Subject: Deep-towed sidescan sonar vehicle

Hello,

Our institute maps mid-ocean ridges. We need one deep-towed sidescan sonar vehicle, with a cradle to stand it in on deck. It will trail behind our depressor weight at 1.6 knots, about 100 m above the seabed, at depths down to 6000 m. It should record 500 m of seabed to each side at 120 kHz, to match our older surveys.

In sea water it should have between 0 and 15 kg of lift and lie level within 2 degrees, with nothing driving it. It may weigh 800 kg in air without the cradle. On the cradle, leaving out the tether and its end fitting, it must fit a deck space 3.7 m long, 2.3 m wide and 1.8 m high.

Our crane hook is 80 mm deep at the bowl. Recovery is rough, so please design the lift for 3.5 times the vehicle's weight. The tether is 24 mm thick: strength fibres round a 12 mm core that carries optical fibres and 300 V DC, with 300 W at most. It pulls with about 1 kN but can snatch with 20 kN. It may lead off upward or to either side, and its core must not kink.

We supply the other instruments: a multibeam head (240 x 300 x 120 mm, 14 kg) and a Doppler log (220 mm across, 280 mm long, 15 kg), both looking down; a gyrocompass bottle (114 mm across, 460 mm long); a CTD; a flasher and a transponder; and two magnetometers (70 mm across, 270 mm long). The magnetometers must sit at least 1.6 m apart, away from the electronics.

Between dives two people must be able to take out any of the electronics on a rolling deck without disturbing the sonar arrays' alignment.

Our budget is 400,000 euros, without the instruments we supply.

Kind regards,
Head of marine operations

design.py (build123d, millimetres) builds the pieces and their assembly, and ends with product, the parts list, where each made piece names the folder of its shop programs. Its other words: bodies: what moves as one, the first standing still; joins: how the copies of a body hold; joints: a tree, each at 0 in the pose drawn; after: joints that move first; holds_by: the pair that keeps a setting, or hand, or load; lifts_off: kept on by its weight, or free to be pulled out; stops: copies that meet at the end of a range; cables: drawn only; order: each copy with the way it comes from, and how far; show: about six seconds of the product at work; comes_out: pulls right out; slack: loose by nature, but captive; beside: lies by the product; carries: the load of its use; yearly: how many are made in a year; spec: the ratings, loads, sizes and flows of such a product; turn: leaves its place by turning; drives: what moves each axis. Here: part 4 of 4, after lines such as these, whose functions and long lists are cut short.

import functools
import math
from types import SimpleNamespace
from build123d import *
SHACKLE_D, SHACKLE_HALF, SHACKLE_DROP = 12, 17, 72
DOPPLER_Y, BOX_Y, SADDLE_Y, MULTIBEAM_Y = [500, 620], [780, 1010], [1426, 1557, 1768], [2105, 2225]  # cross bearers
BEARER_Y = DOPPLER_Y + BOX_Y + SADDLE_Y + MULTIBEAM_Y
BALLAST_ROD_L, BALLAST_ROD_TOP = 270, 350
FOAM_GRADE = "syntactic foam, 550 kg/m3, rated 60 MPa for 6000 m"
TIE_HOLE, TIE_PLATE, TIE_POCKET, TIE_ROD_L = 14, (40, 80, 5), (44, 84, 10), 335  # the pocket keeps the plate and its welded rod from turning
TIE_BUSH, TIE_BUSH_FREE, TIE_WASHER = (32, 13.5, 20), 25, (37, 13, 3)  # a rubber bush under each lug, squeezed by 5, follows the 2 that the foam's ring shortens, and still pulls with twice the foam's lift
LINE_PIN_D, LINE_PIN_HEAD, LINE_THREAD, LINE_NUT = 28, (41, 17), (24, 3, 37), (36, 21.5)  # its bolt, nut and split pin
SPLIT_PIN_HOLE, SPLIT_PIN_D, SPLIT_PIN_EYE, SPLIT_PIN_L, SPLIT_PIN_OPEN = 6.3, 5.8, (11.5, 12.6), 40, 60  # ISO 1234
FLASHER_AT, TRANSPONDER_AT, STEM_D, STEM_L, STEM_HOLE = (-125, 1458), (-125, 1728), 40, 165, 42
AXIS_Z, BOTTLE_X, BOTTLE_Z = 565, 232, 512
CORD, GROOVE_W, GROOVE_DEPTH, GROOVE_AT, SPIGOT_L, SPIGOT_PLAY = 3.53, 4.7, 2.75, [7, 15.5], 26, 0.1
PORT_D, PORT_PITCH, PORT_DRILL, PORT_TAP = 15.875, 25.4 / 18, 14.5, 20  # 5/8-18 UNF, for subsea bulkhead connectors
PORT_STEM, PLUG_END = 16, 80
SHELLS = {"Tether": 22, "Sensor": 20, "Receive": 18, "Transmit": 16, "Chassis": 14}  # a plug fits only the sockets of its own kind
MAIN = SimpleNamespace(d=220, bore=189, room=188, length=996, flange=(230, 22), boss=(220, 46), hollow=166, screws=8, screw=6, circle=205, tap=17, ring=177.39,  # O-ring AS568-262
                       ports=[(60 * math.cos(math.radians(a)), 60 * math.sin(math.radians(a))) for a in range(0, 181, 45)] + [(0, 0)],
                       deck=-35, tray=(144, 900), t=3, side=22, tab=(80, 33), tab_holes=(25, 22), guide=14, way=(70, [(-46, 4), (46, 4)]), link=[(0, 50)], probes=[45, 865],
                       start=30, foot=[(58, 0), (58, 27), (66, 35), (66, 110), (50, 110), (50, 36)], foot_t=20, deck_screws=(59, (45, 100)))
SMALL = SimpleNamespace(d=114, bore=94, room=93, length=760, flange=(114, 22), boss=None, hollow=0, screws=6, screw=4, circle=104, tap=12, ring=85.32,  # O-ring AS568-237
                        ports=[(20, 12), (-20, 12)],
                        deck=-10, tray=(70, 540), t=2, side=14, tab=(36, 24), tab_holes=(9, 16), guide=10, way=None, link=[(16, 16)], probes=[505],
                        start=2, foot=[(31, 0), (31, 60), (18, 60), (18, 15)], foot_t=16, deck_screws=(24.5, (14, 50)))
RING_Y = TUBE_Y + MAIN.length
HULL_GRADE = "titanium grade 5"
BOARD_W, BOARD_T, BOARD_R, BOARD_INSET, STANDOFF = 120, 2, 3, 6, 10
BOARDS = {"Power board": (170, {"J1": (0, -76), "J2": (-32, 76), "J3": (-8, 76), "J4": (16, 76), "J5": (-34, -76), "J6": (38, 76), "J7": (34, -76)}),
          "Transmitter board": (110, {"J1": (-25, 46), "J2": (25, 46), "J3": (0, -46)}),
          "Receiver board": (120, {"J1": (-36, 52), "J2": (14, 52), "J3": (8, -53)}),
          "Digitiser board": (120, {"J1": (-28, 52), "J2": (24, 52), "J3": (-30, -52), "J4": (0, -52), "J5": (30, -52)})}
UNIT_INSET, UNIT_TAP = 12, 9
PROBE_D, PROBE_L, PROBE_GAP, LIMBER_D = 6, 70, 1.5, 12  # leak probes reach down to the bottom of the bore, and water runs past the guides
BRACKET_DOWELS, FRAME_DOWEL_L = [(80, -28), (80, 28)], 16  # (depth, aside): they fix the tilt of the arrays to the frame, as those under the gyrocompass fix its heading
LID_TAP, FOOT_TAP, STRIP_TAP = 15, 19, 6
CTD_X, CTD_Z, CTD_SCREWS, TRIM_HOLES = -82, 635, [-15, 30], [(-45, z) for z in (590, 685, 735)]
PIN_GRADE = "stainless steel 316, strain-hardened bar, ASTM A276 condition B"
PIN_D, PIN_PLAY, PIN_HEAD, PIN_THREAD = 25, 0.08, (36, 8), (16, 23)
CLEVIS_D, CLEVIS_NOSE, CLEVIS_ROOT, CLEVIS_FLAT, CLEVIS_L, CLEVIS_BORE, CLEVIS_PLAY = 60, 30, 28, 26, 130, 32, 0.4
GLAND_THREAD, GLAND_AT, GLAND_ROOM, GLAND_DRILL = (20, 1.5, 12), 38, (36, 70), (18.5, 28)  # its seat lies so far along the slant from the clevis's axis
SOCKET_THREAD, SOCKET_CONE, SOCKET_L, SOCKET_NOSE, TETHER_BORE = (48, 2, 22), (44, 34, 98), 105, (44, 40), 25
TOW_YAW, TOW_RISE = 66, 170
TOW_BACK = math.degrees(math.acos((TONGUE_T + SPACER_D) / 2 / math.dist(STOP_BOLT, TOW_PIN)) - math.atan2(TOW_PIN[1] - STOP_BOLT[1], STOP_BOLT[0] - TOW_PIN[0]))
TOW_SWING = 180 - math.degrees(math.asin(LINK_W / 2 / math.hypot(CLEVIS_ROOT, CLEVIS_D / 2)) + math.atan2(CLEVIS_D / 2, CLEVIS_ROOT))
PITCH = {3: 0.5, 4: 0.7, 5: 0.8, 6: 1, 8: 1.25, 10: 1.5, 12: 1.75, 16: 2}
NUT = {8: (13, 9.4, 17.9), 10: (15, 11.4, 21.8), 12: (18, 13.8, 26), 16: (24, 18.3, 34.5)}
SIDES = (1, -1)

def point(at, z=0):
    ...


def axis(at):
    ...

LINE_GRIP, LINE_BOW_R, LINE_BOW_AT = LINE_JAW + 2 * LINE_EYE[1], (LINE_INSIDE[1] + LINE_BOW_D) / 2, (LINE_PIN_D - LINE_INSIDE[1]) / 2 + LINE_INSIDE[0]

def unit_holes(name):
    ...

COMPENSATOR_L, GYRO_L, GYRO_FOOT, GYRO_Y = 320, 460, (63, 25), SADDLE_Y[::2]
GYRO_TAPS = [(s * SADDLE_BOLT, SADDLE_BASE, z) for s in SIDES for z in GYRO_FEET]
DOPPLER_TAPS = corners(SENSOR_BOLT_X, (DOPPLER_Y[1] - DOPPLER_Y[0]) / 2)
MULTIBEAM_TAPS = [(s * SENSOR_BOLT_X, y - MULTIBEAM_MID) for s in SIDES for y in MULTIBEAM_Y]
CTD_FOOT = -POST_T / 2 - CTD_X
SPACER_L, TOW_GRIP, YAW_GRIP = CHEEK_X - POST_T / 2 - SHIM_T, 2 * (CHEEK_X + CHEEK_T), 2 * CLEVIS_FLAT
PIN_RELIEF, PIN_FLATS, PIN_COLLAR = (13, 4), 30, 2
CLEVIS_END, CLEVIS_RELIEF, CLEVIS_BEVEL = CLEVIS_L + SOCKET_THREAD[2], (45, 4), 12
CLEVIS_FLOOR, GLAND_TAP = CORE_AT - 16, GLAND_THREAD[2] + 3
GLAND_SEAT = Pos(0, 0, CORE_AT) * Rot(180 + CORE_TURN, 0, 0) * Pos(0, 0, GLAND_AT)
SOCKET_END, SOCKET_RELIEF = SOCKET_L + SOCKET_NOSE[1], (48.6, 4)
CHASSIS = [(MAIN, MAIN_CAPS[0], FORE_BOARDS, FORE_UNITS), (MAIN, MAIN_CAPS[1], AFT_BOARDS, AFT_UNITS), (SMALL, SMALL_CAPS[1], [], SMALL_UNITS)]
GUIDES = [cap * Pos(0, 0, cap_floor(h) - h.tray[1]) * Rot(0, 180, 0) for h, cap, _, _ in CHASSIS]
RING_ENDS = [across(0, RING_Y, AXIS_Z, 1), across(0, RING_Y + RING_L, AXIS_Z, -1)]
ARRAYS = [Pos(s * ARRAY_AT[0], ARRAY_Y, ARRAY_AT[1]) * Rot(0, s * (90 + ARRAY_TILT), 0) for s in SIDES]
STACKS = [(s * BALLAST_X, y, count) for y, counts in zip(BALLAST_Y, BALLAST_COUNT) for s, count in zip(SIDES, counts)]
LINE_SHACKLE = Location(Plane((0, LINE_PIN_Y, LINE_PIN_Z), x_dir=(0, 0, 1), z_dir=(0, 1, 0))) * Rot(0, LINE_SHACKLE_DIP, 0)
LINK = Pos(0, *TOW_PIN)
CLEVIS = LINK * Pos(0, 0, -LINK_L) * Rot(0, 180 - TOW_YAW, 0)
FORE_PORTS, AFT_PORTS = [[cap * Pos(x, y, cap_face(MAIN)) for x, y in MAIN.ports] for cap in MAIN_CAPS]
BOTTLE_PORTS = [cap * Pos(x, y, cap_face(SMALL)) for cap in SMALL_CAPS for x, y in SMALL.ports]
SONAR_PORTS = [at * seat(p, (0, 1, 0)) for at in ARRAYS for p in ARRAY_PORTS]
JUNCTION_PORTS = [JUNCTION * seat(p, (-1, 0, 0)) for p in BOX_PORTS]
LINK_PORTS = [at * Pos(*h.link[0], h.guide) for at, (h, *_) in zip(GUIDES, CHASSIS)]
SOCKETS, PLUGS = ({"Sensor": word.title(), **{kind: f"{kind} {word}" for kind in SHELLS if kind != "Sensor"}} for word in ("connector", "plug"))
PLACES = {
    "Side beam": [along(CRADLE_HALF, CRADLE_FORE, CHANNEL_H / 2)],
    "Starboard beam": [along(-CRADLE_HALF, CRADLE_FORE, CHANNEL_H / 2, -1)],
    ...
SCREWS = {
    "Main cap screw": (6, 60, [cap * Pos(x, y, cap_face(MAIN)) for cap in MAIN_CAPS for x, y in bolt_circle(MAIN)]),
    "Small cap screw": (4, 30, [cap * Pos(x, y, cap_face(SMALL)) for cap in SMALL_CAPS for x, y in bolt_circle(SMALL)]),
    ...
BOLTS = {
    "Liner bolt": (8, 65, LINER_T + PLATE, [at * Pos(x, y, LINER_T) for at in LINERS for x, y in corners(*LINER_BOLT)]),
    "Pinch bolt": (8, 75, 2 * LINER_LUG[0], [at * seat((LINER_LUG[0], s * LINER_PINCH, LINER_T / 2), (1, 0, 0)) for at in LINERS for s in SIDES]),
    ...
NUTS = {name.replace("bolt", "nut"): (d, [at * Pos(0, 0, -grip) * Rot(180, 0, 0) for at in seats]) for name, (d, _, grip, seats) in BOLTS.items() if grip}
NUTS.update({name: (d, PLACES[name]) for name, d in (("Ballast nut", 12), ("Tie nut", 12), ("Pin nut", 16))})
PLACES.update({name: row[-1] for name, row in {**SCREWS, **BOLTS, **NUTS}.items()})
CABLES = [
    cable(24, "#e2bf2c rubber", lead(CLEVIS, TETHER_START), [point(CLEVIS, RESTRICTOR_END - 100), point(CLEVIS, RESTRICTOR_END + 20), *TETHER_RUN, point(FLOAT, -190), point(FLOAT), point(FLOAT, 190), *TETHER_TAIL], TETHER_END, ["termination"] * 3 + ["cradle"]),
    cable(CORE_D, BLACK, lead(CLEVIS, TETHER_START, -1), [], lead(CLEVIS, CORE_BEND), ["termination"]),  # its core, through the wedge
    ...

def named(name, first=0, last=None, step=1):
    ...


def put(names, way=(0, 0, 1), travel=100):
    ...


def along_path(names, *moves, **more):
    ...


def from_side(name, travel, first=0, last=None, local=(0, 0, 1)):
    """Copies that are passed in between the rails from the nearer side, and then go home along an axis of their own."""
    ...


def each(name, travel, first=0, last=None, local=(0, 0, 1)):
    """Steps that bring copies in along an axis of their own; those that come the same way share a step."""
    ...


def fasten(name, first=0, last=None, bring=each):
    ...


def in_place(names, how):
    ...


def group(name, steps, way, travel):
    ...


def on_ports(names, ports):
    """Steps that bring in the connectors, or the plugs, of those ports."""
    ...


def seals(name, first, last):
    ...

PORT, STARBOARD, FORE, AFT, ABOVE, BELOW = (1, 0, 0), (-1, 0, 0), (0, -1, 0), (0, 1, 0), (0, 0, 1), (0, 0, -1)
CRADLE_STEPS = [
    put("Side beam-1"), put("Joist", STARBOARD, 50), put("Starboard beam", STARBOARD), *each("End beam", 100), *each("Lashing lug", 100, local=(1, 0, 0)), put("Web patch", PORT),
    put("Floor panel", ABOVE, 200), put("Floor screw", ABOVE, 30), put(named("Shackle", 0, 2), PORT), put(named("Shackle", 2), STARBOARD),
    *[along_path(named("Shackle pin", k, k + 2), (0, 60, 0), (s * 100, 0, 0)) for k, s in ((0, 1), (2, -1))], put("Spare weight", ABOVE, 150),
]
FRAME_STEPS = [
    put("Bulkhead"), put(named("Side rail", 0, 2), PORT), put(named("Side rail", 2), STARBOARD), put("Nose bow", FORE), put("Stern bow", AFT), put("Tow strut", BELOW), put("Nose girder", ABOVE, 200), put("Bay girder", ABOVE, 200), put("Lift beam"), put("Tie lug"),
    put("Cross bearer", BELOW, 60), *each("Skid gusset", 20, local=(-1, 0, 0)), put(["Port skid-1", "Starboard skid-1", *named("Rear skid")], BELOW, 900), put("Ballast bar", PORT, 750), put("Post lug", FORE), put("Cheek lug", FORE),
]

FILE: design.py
FOAM_STEPS = [
    *group("bail", [put("Bail"), put("Bail bar", BELOW, 600), put("Bail foot", BELOW, 30), *each("Bail rib", 30, local=(1, 0, 0))], ABOVE, 100), put("Crush tube", BELOW), *fasten("Bail bolt"),
    put(["Fore block-1", "Aft block-1"], ABOVE, 750), *[step for plate, stud in zip(named("Tie plate"), named("Tie rod")) for step in group(stud.lower(), [put(plate), put(stud, BELOW, 20)], ABOVE, 350)],
    *from_side("Tie bush", 80), *from_side("Tie washer", 60), *from_side("Tie nut", 60), put(["Fore cap-1", "Aft cap-1"], ABOVE, 450), put(["Flasher-1", "Transponder-1"], ABOVE, 180),
    *[along_path(copy, (0, 0, -30), (155, shift, 0), (0, 0, 220), (200, 0, 0)) for copy, shift in zip(named("Stem nut"), (30, -16))],  # through the hatch
    *in_place(named("Foam strap"), "tied"), *each("Line clip", 20), put("Line shackle", -axis(LINE_SHACKLE), 130), put("Line shackle pin", PORT, 150),
    put("Line shackle nut", STARBOARD, 40), *each("Split pin", SPLIT_PIN_L),
]


def array_steps(k):
    face = tuple(axis(ARRAYS[k]))
    return group(f"array {k + 1}", [
        put(f"Array tray-{k + 1}"), put(f"Array backing-{k + 1}", face, 40), put(named("Stave", 4 * k, 4 * k + 4), face, 40), *on_ports(SOCKETS, SONAR_PORTS[2 * k:2 * k + 2]),
        *in_place([f"Potting-{k + 1}"], "poured"), *each("Array dowel", 25, 2 * k, 2 * k + 2, (0, 0, -1)), *each("Array bracket", 20, 2 * k, 2 * k + 2, (0, 0, -1)), *fasten("Array bolt", 4 * k, 4 * k + 4)], face, 200)


def chassis_steps(k, deck, cap, guide, fittings):
    h, _, boards, units = CHASSIS[k]
    posts, screws = (sum(len(row[n]) for row in CHASSIS[:k]) * 4 for n in (2, 3))
    size = "Main" if h is MAIN else "Small"
    carried = [copy for name in dict.fromkeys(row[0] for row in boards + units) for copy in named(name)]
    rings, probes, pair = 2 * min(k, 1), (2 * k, 2 * k + len(h.probes)), 2 * (k % 2)
    return [put(cap), *seals(f"{size} seal", rings, rings + 2), *fittings, put(f"{size} foot-{k % 2 + 1}", axis(GUIDES[k]), 40), *fasten(f"{size} foot screw", pair, pair + 2),
            *group(deck.lower(), [put(deck), *each("Standoff", 15, posts, posts + 4 * len(boards), (0, 0, -1)), put(carried, ABOVE, 30), *fasten("Board screw", posts, posts + 4 * len(boards)),
            *fasten("Unit screw", screws, screws + 4 * len(units))], ABOVE, 60), *fasten("Deck screw", 4 * k, 4 * k + 4), put(guide, axis(GUIDES[k]), 30),
            along_path(named(f"{size} tray screw", pair, pair + 2), axis(GUIDES[k]) * -20, (0, 0, -120)),
            *each("Leak probe", PROBE_L, *probes), *each("Probe nut", PROBE_L, 2 * probes[0], 2 * probes[1]), *on_ports(SOCKETS, LINK_PORTS[k:k + 1]), *on_ports(PLUGS, LINK_PORTS[k:k + 1])]


NYLON_TIES = ["Splice tie", "Skid tie", "Coil tie", "Hose tie"]
EARTH_STEPS = [*fasten("Earth screw"), put("Earth washer-1", ABOVE, 15), put("Earth lug-1", ABOVE, 15), put("Earth nut", ABOVE, 15)]
VEHICLE_STEPS = [
    *FRAME_STEPS, *in_place(named("Side trim") + named("Keel trim"), "wound"),  # the trims are strip that is pushed on round each window
    put("Anode", AFT, 30), *fasten("Anode bolt"),
    put(["Doppler case-1", "Doppler head-1"], BELOW, 300), put("Multibeam head", BELOW, 200), *fasten("Sensor bolt", bring=from_side), put("Saddle", ABOVE, 100), *fasten("Saddle bolt"),
    *group("junction", [put("Junction box"), put(["Terminal strip-1", "Fibre holder-1"], ABOVE, 60), *fasten("Strip screw"), put("Earth washer-2"), put("Earth lug-2"), *fasten("Bonding screw"),
                        *on_ports(SOCKETS, JUNCTION_PORTS), put("Hose tail", FORE, 20), put("Box gasket", ABOVE, 20),
                        put("Box lid", ABOVE, 20), *fasten("Lid screw"), put("Relief valve-4", ABOVE, 20), *on_ports(PLUGS, JUNCTION_PORTS)], ABOVE, 500), *fasten("Box bolt"),
    *FOAM_STEPS,
    # The liners go in first, slack, and carry each tube in from its own end; the bands close the joints before the chassis go in
    *[along_path(copy, axis(at) * 2, out * 130, (0, 0, 50), out * 300) for copy, at in zip(named("Liner"), PLACES["Liner"]) for out in [(at * Pos(1, 0, 0)).position - at.position]],
    *fasten("Liner bolt", bring=from_side), put("Main tube-1", FORE, 1400),
    {"group": "ring", "steps": [put("Centre ring"), *seals("Main seal", 4, 8)]}, along_path("@ring", (0, 30, 0), (0, 0, 60), (-500, 0, 0)), put("Main tube-2", AFT, 1350),
    *[along_path(copy, (0, 0, 30), axis(at) * -40, (0, 0, 85), (-550, 0, 0), **swing) for first, swing in ((1, {"turn": {"at": [0, RING_Y, AXIS_Z], "axis": AFT, "angle": 180}}), (0, {}))
      for copy, at in zip(named("Band half", first, None, 2), RING_ENDS)],
    *fasten("Band bolt", bring=from_side), *fasten("Pinch bolt", bring=from_side), put("Stop collar", AFT, 450),
    *group("sonar chassis", chassis_steps(1, "Sonar tray", "Main cap-2", "Main guide-2", [*on_ports(SOCKETS, AFT_PORTS), *each("Relief valve", 20, 1, 2), put("Depth sensor", AFT, 20)]), AFT, 1350),
    *group("power chassis", chassis_steps(0, "Power tray", "Main cap-1", "Main guide-1", on_ports(SOCKETS, FORE_PORTS) + each("Relief valve", 20, 0, 1)) + EARTH_STEPS, FORE, 1400), *fasten("Main cap screw"),
    *each("Frame dowel", 20, 0, 2), along_path("Gyrocompass", (0, 0, 60), (-250, 0, 0)), *fasten("Gyro bolt"),
    *array_steps(0), *array_steps(1), *fasten("Bracket bolt"), *each("Frame dowel", 20, 2),
    # The small housing's fore cap goes on first; its coiled lead is drawn through the tube and plugged into the guide at the aft mouth
    {"group": "small housing", "steps": [put("Small tube"), *group("small cap", [put("Small cap-1"), *seals("Small seal", 0, 2), *on_ports(SOCKETS, BOTTLE_PORTS[:2]), *each("Relief valve", 20, 2, 3)], FORE, 40),
                                         *group("small chassis", chassis_steps(2, "Small tray", "Small cap-2", "Small guide-1", on_ports(SOCKETS, BOTTLE_PORTS[2:])), AFT, 700), *fasten("Small cap screw")]},
    along_path("@small housing", (0, 0, 3), (0, 2000, 0)), along_path("Compensator", (0, 0, 30), (-250, 0, 0)), *in_place(named("Saddle band") + named("Tailed band") + named("Skid band"), "opened"),
    *[along_path(copy, (0, -25, 0), (0, 0, 100), (math.copysign(200, at.position.X), 0, 0)) for copy, at in zip(named("Hose clip"), PLACES["Hose clip"])], *in_place(named("Oil hose"), "threaded"),
    *on_ports(PLUGS, FORE_PORTS + AFT_PORTS + BOTTLE_PORTS + SONAR_PORTS), put("Splice", PORT, 100), *in_place([copy for name in NYLON_TIES for copy in named(name)], "tied"),
    put("Tow cheek", FORE, 150), put("Tow post", FORE, 250), put("Post spacer", FORE, 150), put("Post shim", FORE, 150), put("Stop sleeve", BELOW), *fasten("Post bolt"), put(["CTD probe-1", "CTD guard-1"], FORE, 300), *fasten("CTD bolt"),
    *each("Wing fork", 100, local=(1, 0, 0)), *fasten("Fork bolt"), *each("Wing", 100, local=(1, 0, 0)), *fasten("Wing bolt"), *each("Tip plate", 30), *fasten("Tip screw"), put("Magnetometer"), *in_place(named("Magnetometer band"), "opened"),
    put("Ballast rod", BELOW, BALLAST_ROD_L + 20), *each("Ballast nut", 20, 0, 4),
    *[along_path(copy, (0, 0, BALLAST_ROD_TOP + 1 - at.position.Z), (math.copysign(250, at.position.X), 0, 0))
      for copy, at in zip(named("Trim weight") + named("Ballast nut", len(STACKS)), PLACES["Trim weight"] + PLACES["Ballast nut"][len(STACKS):])],
]
TOW_STEPS = [
    *group("tow link", [put("Tow link"), put("Link hub", PORT), *each("Pitch bush", 30), put("Yaw bush", FORE, 30)], FORE, 100), put("Pitch pin", PORT, 170), put("Pin nut-1", STARBOARD, 30),
    *group("termination", [put("Clevis"), *each("Core gland", 60), *group("socket", [put("Socket"), put("Wedge", -axis(CLEVIS), 100)], axis(CLEVIS), 40), put("Restrictor", axis(CLEVIS), 50), *in_place(named("Socket wrap"), "wound")], axis(CLEVIS), 70),
    put("Yaw pin", FORE, 80), put("Pin nut-2", AFT, 30),
]


def made(material, finish, folder=None, **more):
    return {"material": material, "finish": finish, "folder": folder, **more}


def thread(male, d, pitch, start, end):
    return {"male": male, "d": d, "pitch": pitch, "from": list(start), "to": list(end)}


def tapped_in(d, depth, points, way):
    return [thread(False, d, PITCH[d], p, Vector(p) + Vector(way) * depth) for p in points]


def bought(name, finish, material, grams, *threads, **more):
    return {"bought": name, "finish": finish, "material": material, "grams": grams, **({"threads": list(threads)} if threads else {}), **more}


def standard(name):
    return {"bought": name, "material": STAINLESS, "finish": "stainless steel"}


ALLOY, SHEET, TITANIUM, STAINLESS, ACETAL, LAMINATE = "aluminium 6061-T6", "aluminium 5052-H32", "titanium grade 2", "stainless steel 316", "acetal (POM)", "G10 laminate"
CREAM, BARE = "#e3d6ae plastic", "aluminium"
STEM = thread(True, PORT_D, PORT_PITCH, (0, 0, 0), (0, 0, -PORT_STEM))
CLAMP_STEM = thread(True, STEM_D, 1.5, (0, 0, 35 - STEM_L), (0, 0, -STEM_L))
CONTACTS = {"Tether": "subsea hybrid 6000 m, 3 contacts 600 V 10 A and 2 single-mode fibres", "Sensor": "subsea 6000 m, 8 contacts 5 A", "Receive": "subsea 6000 m, 6 screened contacts",
            "Transmit": "subsea 6000 m, 2 contacts 600 V 10 A", "Chassis": "dry, 10 contacts 5 A"}

MADE = {
    **dict.fromkeys(["Side beam", "Starboard beam", "End beam", "Web patch", "Power tray", "Sonar tray", "Small tray", "Array bracket"], made(SHEET, BARE)),
    **dict.fromkeys(["Joist", "Lashing lug", "Nose bow", "Stern bow", "Side rail", "Bulkhead", "Cross bearer", "Lift beam", "Crush tube", "Tie lug", "Port skid", "Starboard skid", "Rear skid", "Skid gusset", "Ballast bar",
                     "Tow strut", "Nose girder", "Bay girder", "Post lug", "Cheek lug", "Tow cheek", "Tow post", "Post spacer", "Stop sleeve", "Main foot", "Small foot"], made(ALLOY, BARE)),
    "Band half": made(TITANIUM, "titanium"),
    **dict.fromkeys(["Bail", "Bail bar", "Bail foot", "Bail rib"], made(HULL_GRADE, "titanium")),
    **dict.fromkeys(["Main tube", "Centre ring", "Main cap", "Small tube", "Small cap"], made(HULL_GRADE, "titanium")),
    **dict.fromkeys(["Tow link", "Link hub", "Wedge", "Tie plate"], made(STAINLESS, "stainless steel")),
    **{name: made(material, finish, threads=[thread(True, PIN_THREAD[0], 2, (0, 0, -grip - PIN_RELIEF[1]), (0, 0, -grip - PIN_THREAD[1]))], **order)
       for name, grip, material, finish, order in (("Pitch pin", TOW_GRIP, HULL_GRADE, "titanium", {}), ("Yaw pin", YAW_GRIP, STAINLESS, "stainless steel", {"order_as": PIN_GRADE}))},
    "Clevis": made(STAINLESS, "stainless steel", threads=[thread(True, *SOCKET_THREAD[:2], (0, 0, CLEVIS_L + CLEVIS_RELIEF[1]), (0, 0, CLEVIS_END)),
                                                          thread(False, *GLAND_THREAD[:2], point(GLAND_SEAT), point(GLAND_SEAT, -GLAND_TAP))]),
    "Socket": made(STAINLESS, "stainless steel", threads=[thread(False, *SOCKET_THREAD[:2], (0, 0, 0), (0, 0, SOCKET_CONE[1] - SOCKET_RELIEF[1]))]),
    **dict.fromkeys(["Pitch bush", "Yaw bush", "Main guide", "Small guide"], made(ACETAL, "white plastic")),
    **dict.fromkeys(["Wing", "Wing fork", "Tip plate"], made(LAMINATE, CREAM)),
    **dict.fromkeys(["Liner", "Stop collar", "Saddle"], made("HDPE", "#3c3c3e plastic")),
    **dict.fromkeys(["Fore block", "Aft block"], made("foam", "#0a68b4 paint", order_as=FOAM_GRADE)),
    **dict.fromkeys(["Fore cap", "Aft cap"], made("foam", "#f57f17 paint", order_as=FOAM_GRADE)),
    **dict.fromkeys(["Trim weight", "Spare weight"], made("zinc", "zinc", "trim_weight")),
    **dict.fromkeys(BOARDS, made("FR4", "green plastic")),
    "Floor panel": made("plywood", "teak"),
    "Array tray": made(ALLOY, "black anodised aluminium"),
    "Array backing": made("rubber NBR", "black rubber"),
    "Junction box": made(ALLOY, "black anodised aluminium"),
    "Box gasket": made("rubber NBR", "black rubber"),
    "Box lid": made(ALLOY, "black anodised aluminium"),
    "Restrictor": made("TPU", "black rubber"),
    "Tether float": made("foam", "#e4572b paint", order_as=FOAM_GRADE),
}
BOUGHT = {
    **{name: standard(f"ISO4762 M{d}x{length}") for name, (d, length, _) in SCREWS.items()},
    **{name: bought(f"hex flange bolt M{d} x {length}, A4-80, DIN 6921" + ", with locking patch" * (not grip), "stainless steel", STAINLESS, round(0.0062 * d * d * (length + 3 * d)), thread(True, d, PITCH[d], (0, 0, 0), (0, 0, -length)))
       for name, (d, length, grip, _) in BOLTS.items()},
    **{name: bought(f"self-locking flange nut M{d}, A4, DIN 6927", "stainless steel", STAINLESS, round(0.014 * d ** 3), thread(False, d, PITCH[d], (0, 0, 0), (0, 0, NUT[d][1]))) for name, (d, _) in NUTS.items()},
    "Floor screw": standard("TAPPING 4.8x25"),
    "Ballast rod": standard(f"ROD M12x{BALLAST_ROD_L}"),
    "Tie rod": standard(f"ROD M12x{TIE_ROD_L}"),
    "Array dowel": standard("ISO2338 6x20"),
    "Frame dowel": standard(f"ISO2338 6x{FRAME_DOWEL_L}"),
    "Standoff": standard(f"STANDOFF M3x{STANDOFF}"),
    "Main seal": {"bought": f"ORING {MAIN.ring}x{CORD}", "material": "rubber NBR"},
    "Small seal": {"bought": f"ORING {SMALL.ring}x{CORD}", "material": "rubber NBR"},
    "Shackle": bought("long D shackle 12 mm, A4", "stainless steel", STAINLESS, 240, thread(False, SHACKLE_D, 1.75, (0, -SHACKLE_HALF - 7, 0), (0, 7 - SHACKLE_HALF, 0))),
    "Shackle pin": bought("screw pin for a 12 mm shackle, A4", "stainless steel", STAINLESS, 60, thread(True, SHACKLE_D, 1.75, (0, 0, -2 * SHACKLE_HALF), (0, 0, -2 * SHACKLE_HALF - 14))),
    "Line shackle": bought("forged bolt-type bow shackle 25 mm, 316, working load 4.5 t, proof-tested", "stainless steel", STAINLESS, 1900),
    "Line shackle pin": bought("bolt 28 mm of the 4.5 t bow shackle, 316", "stainless steel", STAINLESS, 790, thread(True, *LINE_THREAD[:2], (0, 0, 1 - LINE_GRIP), (0, 0, 1 - LINE_GRIP - LINE_THREAD[2]))),
    "Line shackle nut": standard(f"ISO4032 M{LINE_THREAD[0]}"),
    "Split pin": bought("opened split pin ISO1234 6.3 x 40, in 24 mm pin, A4", "stainless steel", STAINLESS, 12, set=True),
    "Side trim": bought("EPDM edge trim for 10 mm plate", "black rubber", "rubber EPDM", 50),
    "Keel trim": bought("EPDM edge trim for 10 mm plate, long", "black rubber", "rubber EPDM", 65),
    "Post shim": bought("laminated peel shim 13 x 32 x 2, A4", "stainless steel", STAINLESS, 10),
    "Tie bush": bought(f"hollow rubber spring {TIE_BUSH[0]} x {TIE_BUSH[1]} x {TIE_BUSH_FREE} free, CR 70 Shore A, 1.1 kN at {TIE_BUSH[2]}", "black rubber", "rubber CR", 22),
    "Tie washer": bought("large washer ISO7093 M12, 37 x 3, A4", "stainless steel", STAINLESS, 22),
    "Anode": bought("zinc disc anode 70 x 20", "zinc", "zinc", 480),
    "Foam strap": bought("polyester webbing strap 63 mm with buckle", "#a8926b fabric", "fabric", 500),
    "Line clip": bought("adhesive cable-tie base 40 x 50", "white plastic", "PA6", 9),
    "Flasher": bought("xenon recovery flasher 6000 m with its own cells", "#d8d2bc plastic", "PC", 800, CLAMP_STEM),
    "Transponder": bought("acoustic relay transponder 6000 m with its own cells", "#2c2c2e plastic", "PVC", 2600, CLAMP_STEM),
    "Stem nut": bought("flanged plastic back nut M40 x 1.5", "white plastic", "PA6", 50, thread(False, STEM_D, 1.5, (0, 0, 0), (0, 0, 18))),
    "Saddle band": bought("worm-drive band clamp 12 mm, 130 to 150, A4", "stainless steel", STAINLESS, 55, flexible=True),
    **{name: bought(f"worm-drive band clamp 12 mm, {span}, A4", "stainless steel", STAINLESS, 62, flexible=True) for name, span in (("Tailed band", "140 to 180"), ("Float band", "170 to 190"))},
    "Skid band": bought("band clamp 12 x 0.5 with buckle, A4", "stainless steel", STAINLESS, 10, flexible=True),
    "Float pad": bought("self-adhesive EPDM rubber strip 50 x 2", "black rubber", "rubber EPDM", 80),
    "Core gland": bought("cable and conduit gland M20 x 1.5 with bell mouth, for 12 mm cable in 18 mm hose, 316", "stainless steel", STAINLESS, 95, thread(True, *GLAND_THREAD[:2], (0, 0, 0), (0, 0, -GLAND_THREAD[2]))),
    "Socket wrap": bought("self-amalgamating rubber tape 50 wide", "black rubber", "rubber EPDM", 70),
    "Magnetometer band": bought("worm-drive band clamp 12 mm, 100 to 120, titanium", "titanium", TITANIUM, 28, flexible=True),
    **{SOCKETS[kind]: bought(f"bulkhead connector 5/8-18 with face seal, shell {SHELLS[kind]}, {text}", "titanium", TITANIUM, 60, STEM, thread(True, SHELLS[kind], 1.5, (0, 0, 14), (0, 0, 26))) for kind, text in CONTACTS.items()},
    **{PLUGS[kind]: bought(f"keyed cable plug with locking sleeve, shell {SHELLS[kind]}, {text}", "black rubber", ACETAL, 45, thread(False, SHELLS[kind], 1.5, (0, 0, 14), (0, 0, 26))) for kind, text in CONTACTS.items()},
    "Relief valve": bought("reclosing relief, bleed and vacuum valve 5/8-18, 6000 m", "titanium", TITANIUM, 55, STEM),
    "Depth sensor": bought("quartz pressure sensor 700 bar, 12 V 0.2 W, 5/8-18", "stainless steel", STAINLESS, 550, STEM),
    "Hose tail": bought("beaded hose tail 5/8-18 for 3/8 inch hose, with seal", "stainless steel", STAINLESS, 50, STEM),
    "Oil hose": bought("oil hose 3/8 inch, 9.5 x 14, NBR, 10 bar", "#b9b5aa rubber", "rubber NBR", 85),
    "Hose clip": bought("worm-drive hose clip DIN 3017, 9 mm, 10 to 16, A4", "stainless steel", STAINLESS, 12),
    **{name: bought(text, finish, "aluminium", grams, *tapped_in(4, UNIT_TAP, [(x, y, 0) for x, y in unit_holes(name)], ABOVE)) for name, text, finish, grams in (
        ("Converter", "isolated DC-DC converter 300 V to 48 V, 300 W, fused", "black anodised aluminium", 600),
        ("Multiplexer", "fibre-optic Ethernet and serial multiplexer 24 V 8 W", "#35558a paint", 600),
        ("Computer", "cased PC/104 computer with signal processor and disk, 24 V 12 W", "aluminium", 650),
        ("Transformer", "potted matching transformer 120 kHz, 1 to 3.5, 150 W pulse", "black plastic", 320),
        ("Multibeam processor", "multibeam sonar processor with serial logger, 24 V 15 W", "aluminium", 800))},
    "Earth nut": standard("ISO4032 M4"),
    "Earth washer": bought("toothed lock washer DIN 6798 A M4", "stainless steel", STAINLESS, 0.2),
    "Earth lug": bought("crimp ring terminal M4, 2.5 mm2, tinned", "tin", "copper", 1),
    "Leak probe": bought("leak probe, two gold electrodes at the tip of a threaded stalk M6 x 70", "white plastic", "PA6", 4, thread(True, PROBE_D, 1, (0, 0, 0), (0, 0, -PROBE_L))),
    "Probe nut": standard("ISO4032 M6"),
    "Fibre holder": bought("oil-proof holder for two fusion splices, bonded", "white plastic", "PA6", 4),
    "Stave": bought("piezoceramic stave PZT-4, 120 kHz, 420 x 9 x 12, with leads", "#b9a98a plastic", "ceramic", 340),
    "Potting": bought("acoustic polyurethane potting resin", "black rubber", "resin", 490),
    "Terminal strip": bought("oil-proof barrier block, 12 ways at 10 mm, 600 V 20 A", "white plastic", "PA6", 46),
    "Compensator": bought("spring oil compensator 1 litre, 0.5 bar, with beaded hose tail", "#55585c plastic", "PVC", 3200),
    "Gyrocompass": bought("fibre-optic gyrocompass and attitude unit 6000 m, 24 V 12 W, with dowelled feet", "titanium", TITANIUM, 9500, *tapped_in(8, FOOT_TAP, GYRO_TAPS, AFT)),
    "Doppler case": bought("Doppler velocity log 300 kHz 6000 m, 24 V 8 W", "#2c2c2e paint", TITANIUM, 12500, *tapped_in(8, 19, [(x, y, 0) for x, y in DOPPLER_TAPS], BELOW)),
    "Doppler head": bought("Doppler velocity log 300 kHz 6000 m, 24 V 8 W", "#12806c plastic", "PVC", 2500),

    "Multibeam head": bought("multibeam sonar head 200 kHz 6000 m", "#2c2c2e plastic", "PVC", 14000, *tapped_in(8, 19, [(x, y, 0) for x, y in MULTIBEAM_TAPS], BELOW)),
    "CTD probe": bought("CTD probe 6000 m with guard, 24 V 3 W", "white plastic", ACETAL, 1300, *tapped_in(8, 19, [(CTD_FOOT, y, 0) for y in CTD_SCREWS], STARBOARD)),
    "CTD guard": bought("CTD probe 6000 m with guard, 24 V 3 W", "#8a7a60 paint", TITANIUM, 240),
    "Magnetometer": bought("three-axis fluxgate magnetometer 6000 m, 24 V 1 W", "#8d9094 paint", TITANIUM, 2200),
    "Splice": bought("moulded in-line cable splice", "white plastic", "PVC", 280),
    **dict.fromkeys(NYLON_TIES, bought("weatherproof nylon cable tie 4.8 wide", "black plastic", "PA6", 2, flexible=True)),
}
PIECES = {**{name: {**row, "folder": row["folder"] or name.lower().replace(" ", "_")} for name, row in MADE.items()}, **BOUGHT}


def joined(how, *pairs):
    return [[a, b, how] for ones, others in pairs for a in ([ones] if isinstance(ones, str) else ones) for b in ([others] if isinstance(others, str) else others)]


def paired(how, ones, others):
    return [[a, b, how] for a, b in zip(ones, others)]


def twice(names):
    return [name for name in names for _ in range(2)]


LOWER_RAILS, UPPER_RAILS = named("Side rail", 0, None, 2), named("Side rail", 1, None, 2)
BANDS = ["Saddle band-1", "Tailed band-1", *named("Saddle band", 1)]
FLOAT_PARTS = ["Tether float-1", "Float pad-1", "Float band-1"]
JOINS = [
    # TIG welds
    *joined("weld", (["Side beam-1", "Starboard beam-1"], named("End beam") + named("Joist")), ("Side beam-1", named("Lashing lug", 0, 2) + named("Web patch")), ("Starboard beam-1", named("Lashing lug", 2)),
            (named("Bulkhead"), named("Side rail")), ("Bulkhead-1", named("Nose bow")), ("Bulkhead-4", named("Stern bow")), (["Nose bow-1", "Stern bow-1"], LOWER_RAILS), (["Nose bow-2", "Stern bow-2"], UPPER_RAILS),
            (named("Cross bearer"), LOWER_RAILS), (named("Lift beam"), named("Bulkhead", 1, 3)), ("Nose bow-2", named("Tie lug", 0, 2) + named("Post lug") + ["Port skid-1", "Starboard skid-1"]),
            ("Side rail-2", named("Tie lug", 2, 6, 2)), ("Side rail-4", named("Tie lug", 3, 6, 2)), ("Stern bow-2", named("Tie lug", 6)), ("Nose bow-1", named("Cheek lug")), (named("Tow strut"), ["Nose bow-1", "Bulkhead-1"]),
            (named("Nose girder"), ["Nose bow-2", "Bulkhead-1"]), (named("Bay girder"), named("Bulkhead", 0, 2)),
            ("Side rail-1", ["Port skid-1", "Rear skid-1"]), ("Side rail-3", ["Starboard skid-1", "Rear skid-2"]), (named("Stern bow"), named("Rear skid")),
            ("Ballast bar-1", ["Port skid-1", "Starboard skid-1"]), ("Ballast bar-2", named("Rear skid")), ("Tow link-1", "Link hub-1"),
            ("Skid gusset-1", ["Nose bow-1", "Port skid-1"]), ("Skid gusset-2", ["Nose bow-1", "Starboard skid-1"]), ("Bail-1", ["Bail bar-1", *named("Bail foot"), *named("Bail rib")])),
    *paired("weld", named("Bail rib") + named("Tie plate"), twice(named("Bail foot")) + named("Tie rod")),
    *joined("rests", (named("Spare weight"), "Floor panel-1")),
    *joined("glue", ("Fore block-1", ["Fore cap-1", "Line clip-4"]), ("Aft cap-1", ["Aft block-1", "Line clip-5"]), ("Fore cap-1", named("Line clip", 0, 3)),
            ("Junction box-1", "Fibre holder-1"), ("Tether float-1", "Float pad-1"), ("Socket-1", ["Wedge-1", "Restrictor-1"]), ("Array backing-1", ["Array tray-1", *named("Stave", 0, 4)]), ("Array backing-2", ["Array tray-2", *named("Stave", 4)])),
    *paired("glue", named("Potting"), named("Array tray")),
    *joined("tie", ("Splice tie-1", ["Splice-1", "Bulkhead-1"]), ("Port skid-1", named("Skid tie")), ("Side rail-1", "Coil tie-1"), (named("Hose tie"), ["Oil hose-1", f"Cross bearer-{BEARER_Y.index(DOPPLER_Y[1]) + 1}"])),
    *joined("clamp", ("Oil hose-1", [*named("Hose clip"), "Compensator-1", "Hose tail-1"])),
    *joined("stake", ("Split pin-1", "Line shackle pin-1")),  # its legs are bent over
    *joined("linked", ("Socket wrap-1", "Socket-1")),
    *paired("tie", named("Foam strap"), ["Fore cap-1", "Aft cap-1"]),  # buckled round foam and upper rails
    *paired("clamp", BANDS * 2, named("Saddle") + ["Small tube-1"] * 3 + twice(["Compensator-1"])),
    *paired("clamp", named("Skid band") + ["Float band-1"], named("Rear skid") + ["Float pad-1"]),
    *paired("clamp", named("Magnetometer band") * 2, twice(named("Magnetometer")) + twice(named("Tip plate"))),
    *joined("press", ("Power tray-1", named("Standoff", 0, 4)), ("Sonar tray-1", named("Standoff", 4)), ("Link hub-1", named("Pitch bush")), ("Tow link-1", "Yaw bush-1")),
    *paired("press", named("Array dowel"), twice(named("Array tray"))),
    *paired("press", named("Frame dowel"), [f"Cross bearer-{BEARER_Y.index(y) + 1}" for y in GYRO_Y] + twice(["Bulkhead-3", "Bulkhead-2"] * 2)),
]
ON_DECK = [copy for name in ("Side beam", "Starboard beam", "End beam", "Joist", "Floor panel", "Floor screw", "Lashing lug", "Web patch", "Spare weight") for copy in named(name)] + FLOAT_PARTS
SHACKLES = {f"shackle {k + 1}": list(pair) for k, pair in enumerate(zip(named("Shackle"), named("Shackle pin")))}
LINK_PARTS = ["Tow link-1", "Link hub-1", *named("Pitch bush"), "Yaw bush-1"]
LINE_END = ["Line shackle-1", "Line shackle pin-1", "Line shackle nut-1", "Split pin-1"]
TERMINATION = ["Clevis-1", "Core gland-1", "Socket-1", "Socket wrap-1", "Wedge-1", "Restrictor-1", "Yaw pin-1", "Pin nut-2"]
LIFT, MASS_CENTRE = 600, [0, 1495, 760]  # the free vehicle pitches about its centre of mass
AFLOAT = {"launch.slide": LIFT}

product = {
    "name": "Deep-towed sidescan sonar on its deck cradle",
    "yearly": 1,
    "pieces": PIECES,
    "bodies": {"cradle": ON_DECK, "vehicle": [copy for name in PLACES for copy in named(name) if copy not in sum(SHACKLES.values(), ON_DECK + LINK_PARTS + TERMINATION + LINE_END)],
               "link": LINK_PARTS, "termination": TERMINATION, "line shackle": LINE_END, **SHACKLES},
    "joins": JOINS,
    "joints": [
        {"name": "launch", "type": "turn-slide", "on": "cradle", "moves": "vehicle", "at": MASS_CENTRE, "axis": [0, 0, 1], "about": [1, 0, 0], "range": {"slide": [0, LIFT], "turn": [-6, 6]},
         "after": AFLOAT, "lifts_off": True, "comes_out": True},
        {"name": "tow pitch", "type": "hinge", "on": "vehicle", "moves": "link", "at": list(LINK.position), "axis": [-1, 0, 0], "range": [-TOW_BACK, TOW_RISE], "after": AFLOAT, "holds_by": "load"},
        {"name": "tow yaw", "type": "hinge", "on": "link", "moves": "termination", "at": list(CLEVIS.position), "axis": [0, -1, 0], "range": [-TOW_SWING - TOW_YAW, TOW_SWING - TOW_YAW], "after": AFLOAT, "holds_by": "load"},
        *[{"name": name, "type": "hinge", "on": "cradle", "moves": name, "at": list(at.position), "axis": AFT, "slack": True} for name, at in zip(SHACKLES, PLACES["Shackle"])],
        {"name": "line shackle", "type": "hinge", "on": "vehicle", "moves": "line shackle", "at": list(LINE_SHACKLE.position), "axis": PORT, "slack": True},
    ],
    "stops": [{"joint": "tow pitch", "at": -TOW_BACK, "between": ["Tow link-1", "Stop sleeve-1"]}, {"joint": "tow pitch", "at": TOW_RISE, "between": ["Tow link-1", "Tow post-1"]},
              *[{"joint": "tow yaw", "at": s * TOW_SWING - TOW_YAW, "between": ["Clevis-1", "Tow link-1"]} for s in SIDES]],
    "drives": [],  # it is towed: no axis has a motor
    "beside": FLOAT_PARTS,
    "cables": CABLES,
    "order": [*CRADLE_STEPS, *group("vehicle", VEHICLE_STEPS + TOW_STEPS, ABOVE, 1700), *group("float", [put("Tether float"), *in_place(["Float pad-1"], "wound"), *in_place(["Float band-1"], "opened")], ABOVE, 300)],
    "show": [{"move": {"launch.slide": LIFT}, "seconds": 1.5}, {"move": {"tow pitch": 90, "tow yaw": -TOW_YAW}, "seconds": 1.2}, {"move": {"launch.turn": -5, "tow pitch": 135, "tow yaw": 25 - TOW_YAW}, "seconds": 1},
             {"move": {"launch.turn": 5, "tow pitch": 75, "tow yaw": -25 - TOW_YAW}, "seconds": 1.4}, {"move": {"launch.turn": 0, "tow pitch": 90, "tow yaw": -TOW_YAW}, "seconds": 1}],
    "carries": [*[{"on": [copy], "newtons": 23600, "way": ABOVE} for copy in ("Bail-1", "Line shackle-1")],  # by the crane's hook or by the recovery line: 3.5 times the 687 kg that it weighs in air
                {"on": ["Socket-1"], "newtons": 20000, "way": list(axis(CLEVIS))}],
    "spec": {"grams": 687000 + 82000, "volts": 300, "watts": 300, "ip": 68},  # an estimate, summed from the pieces: the vehicle with its syntactic foam, and the cradle with what lies on deck
}
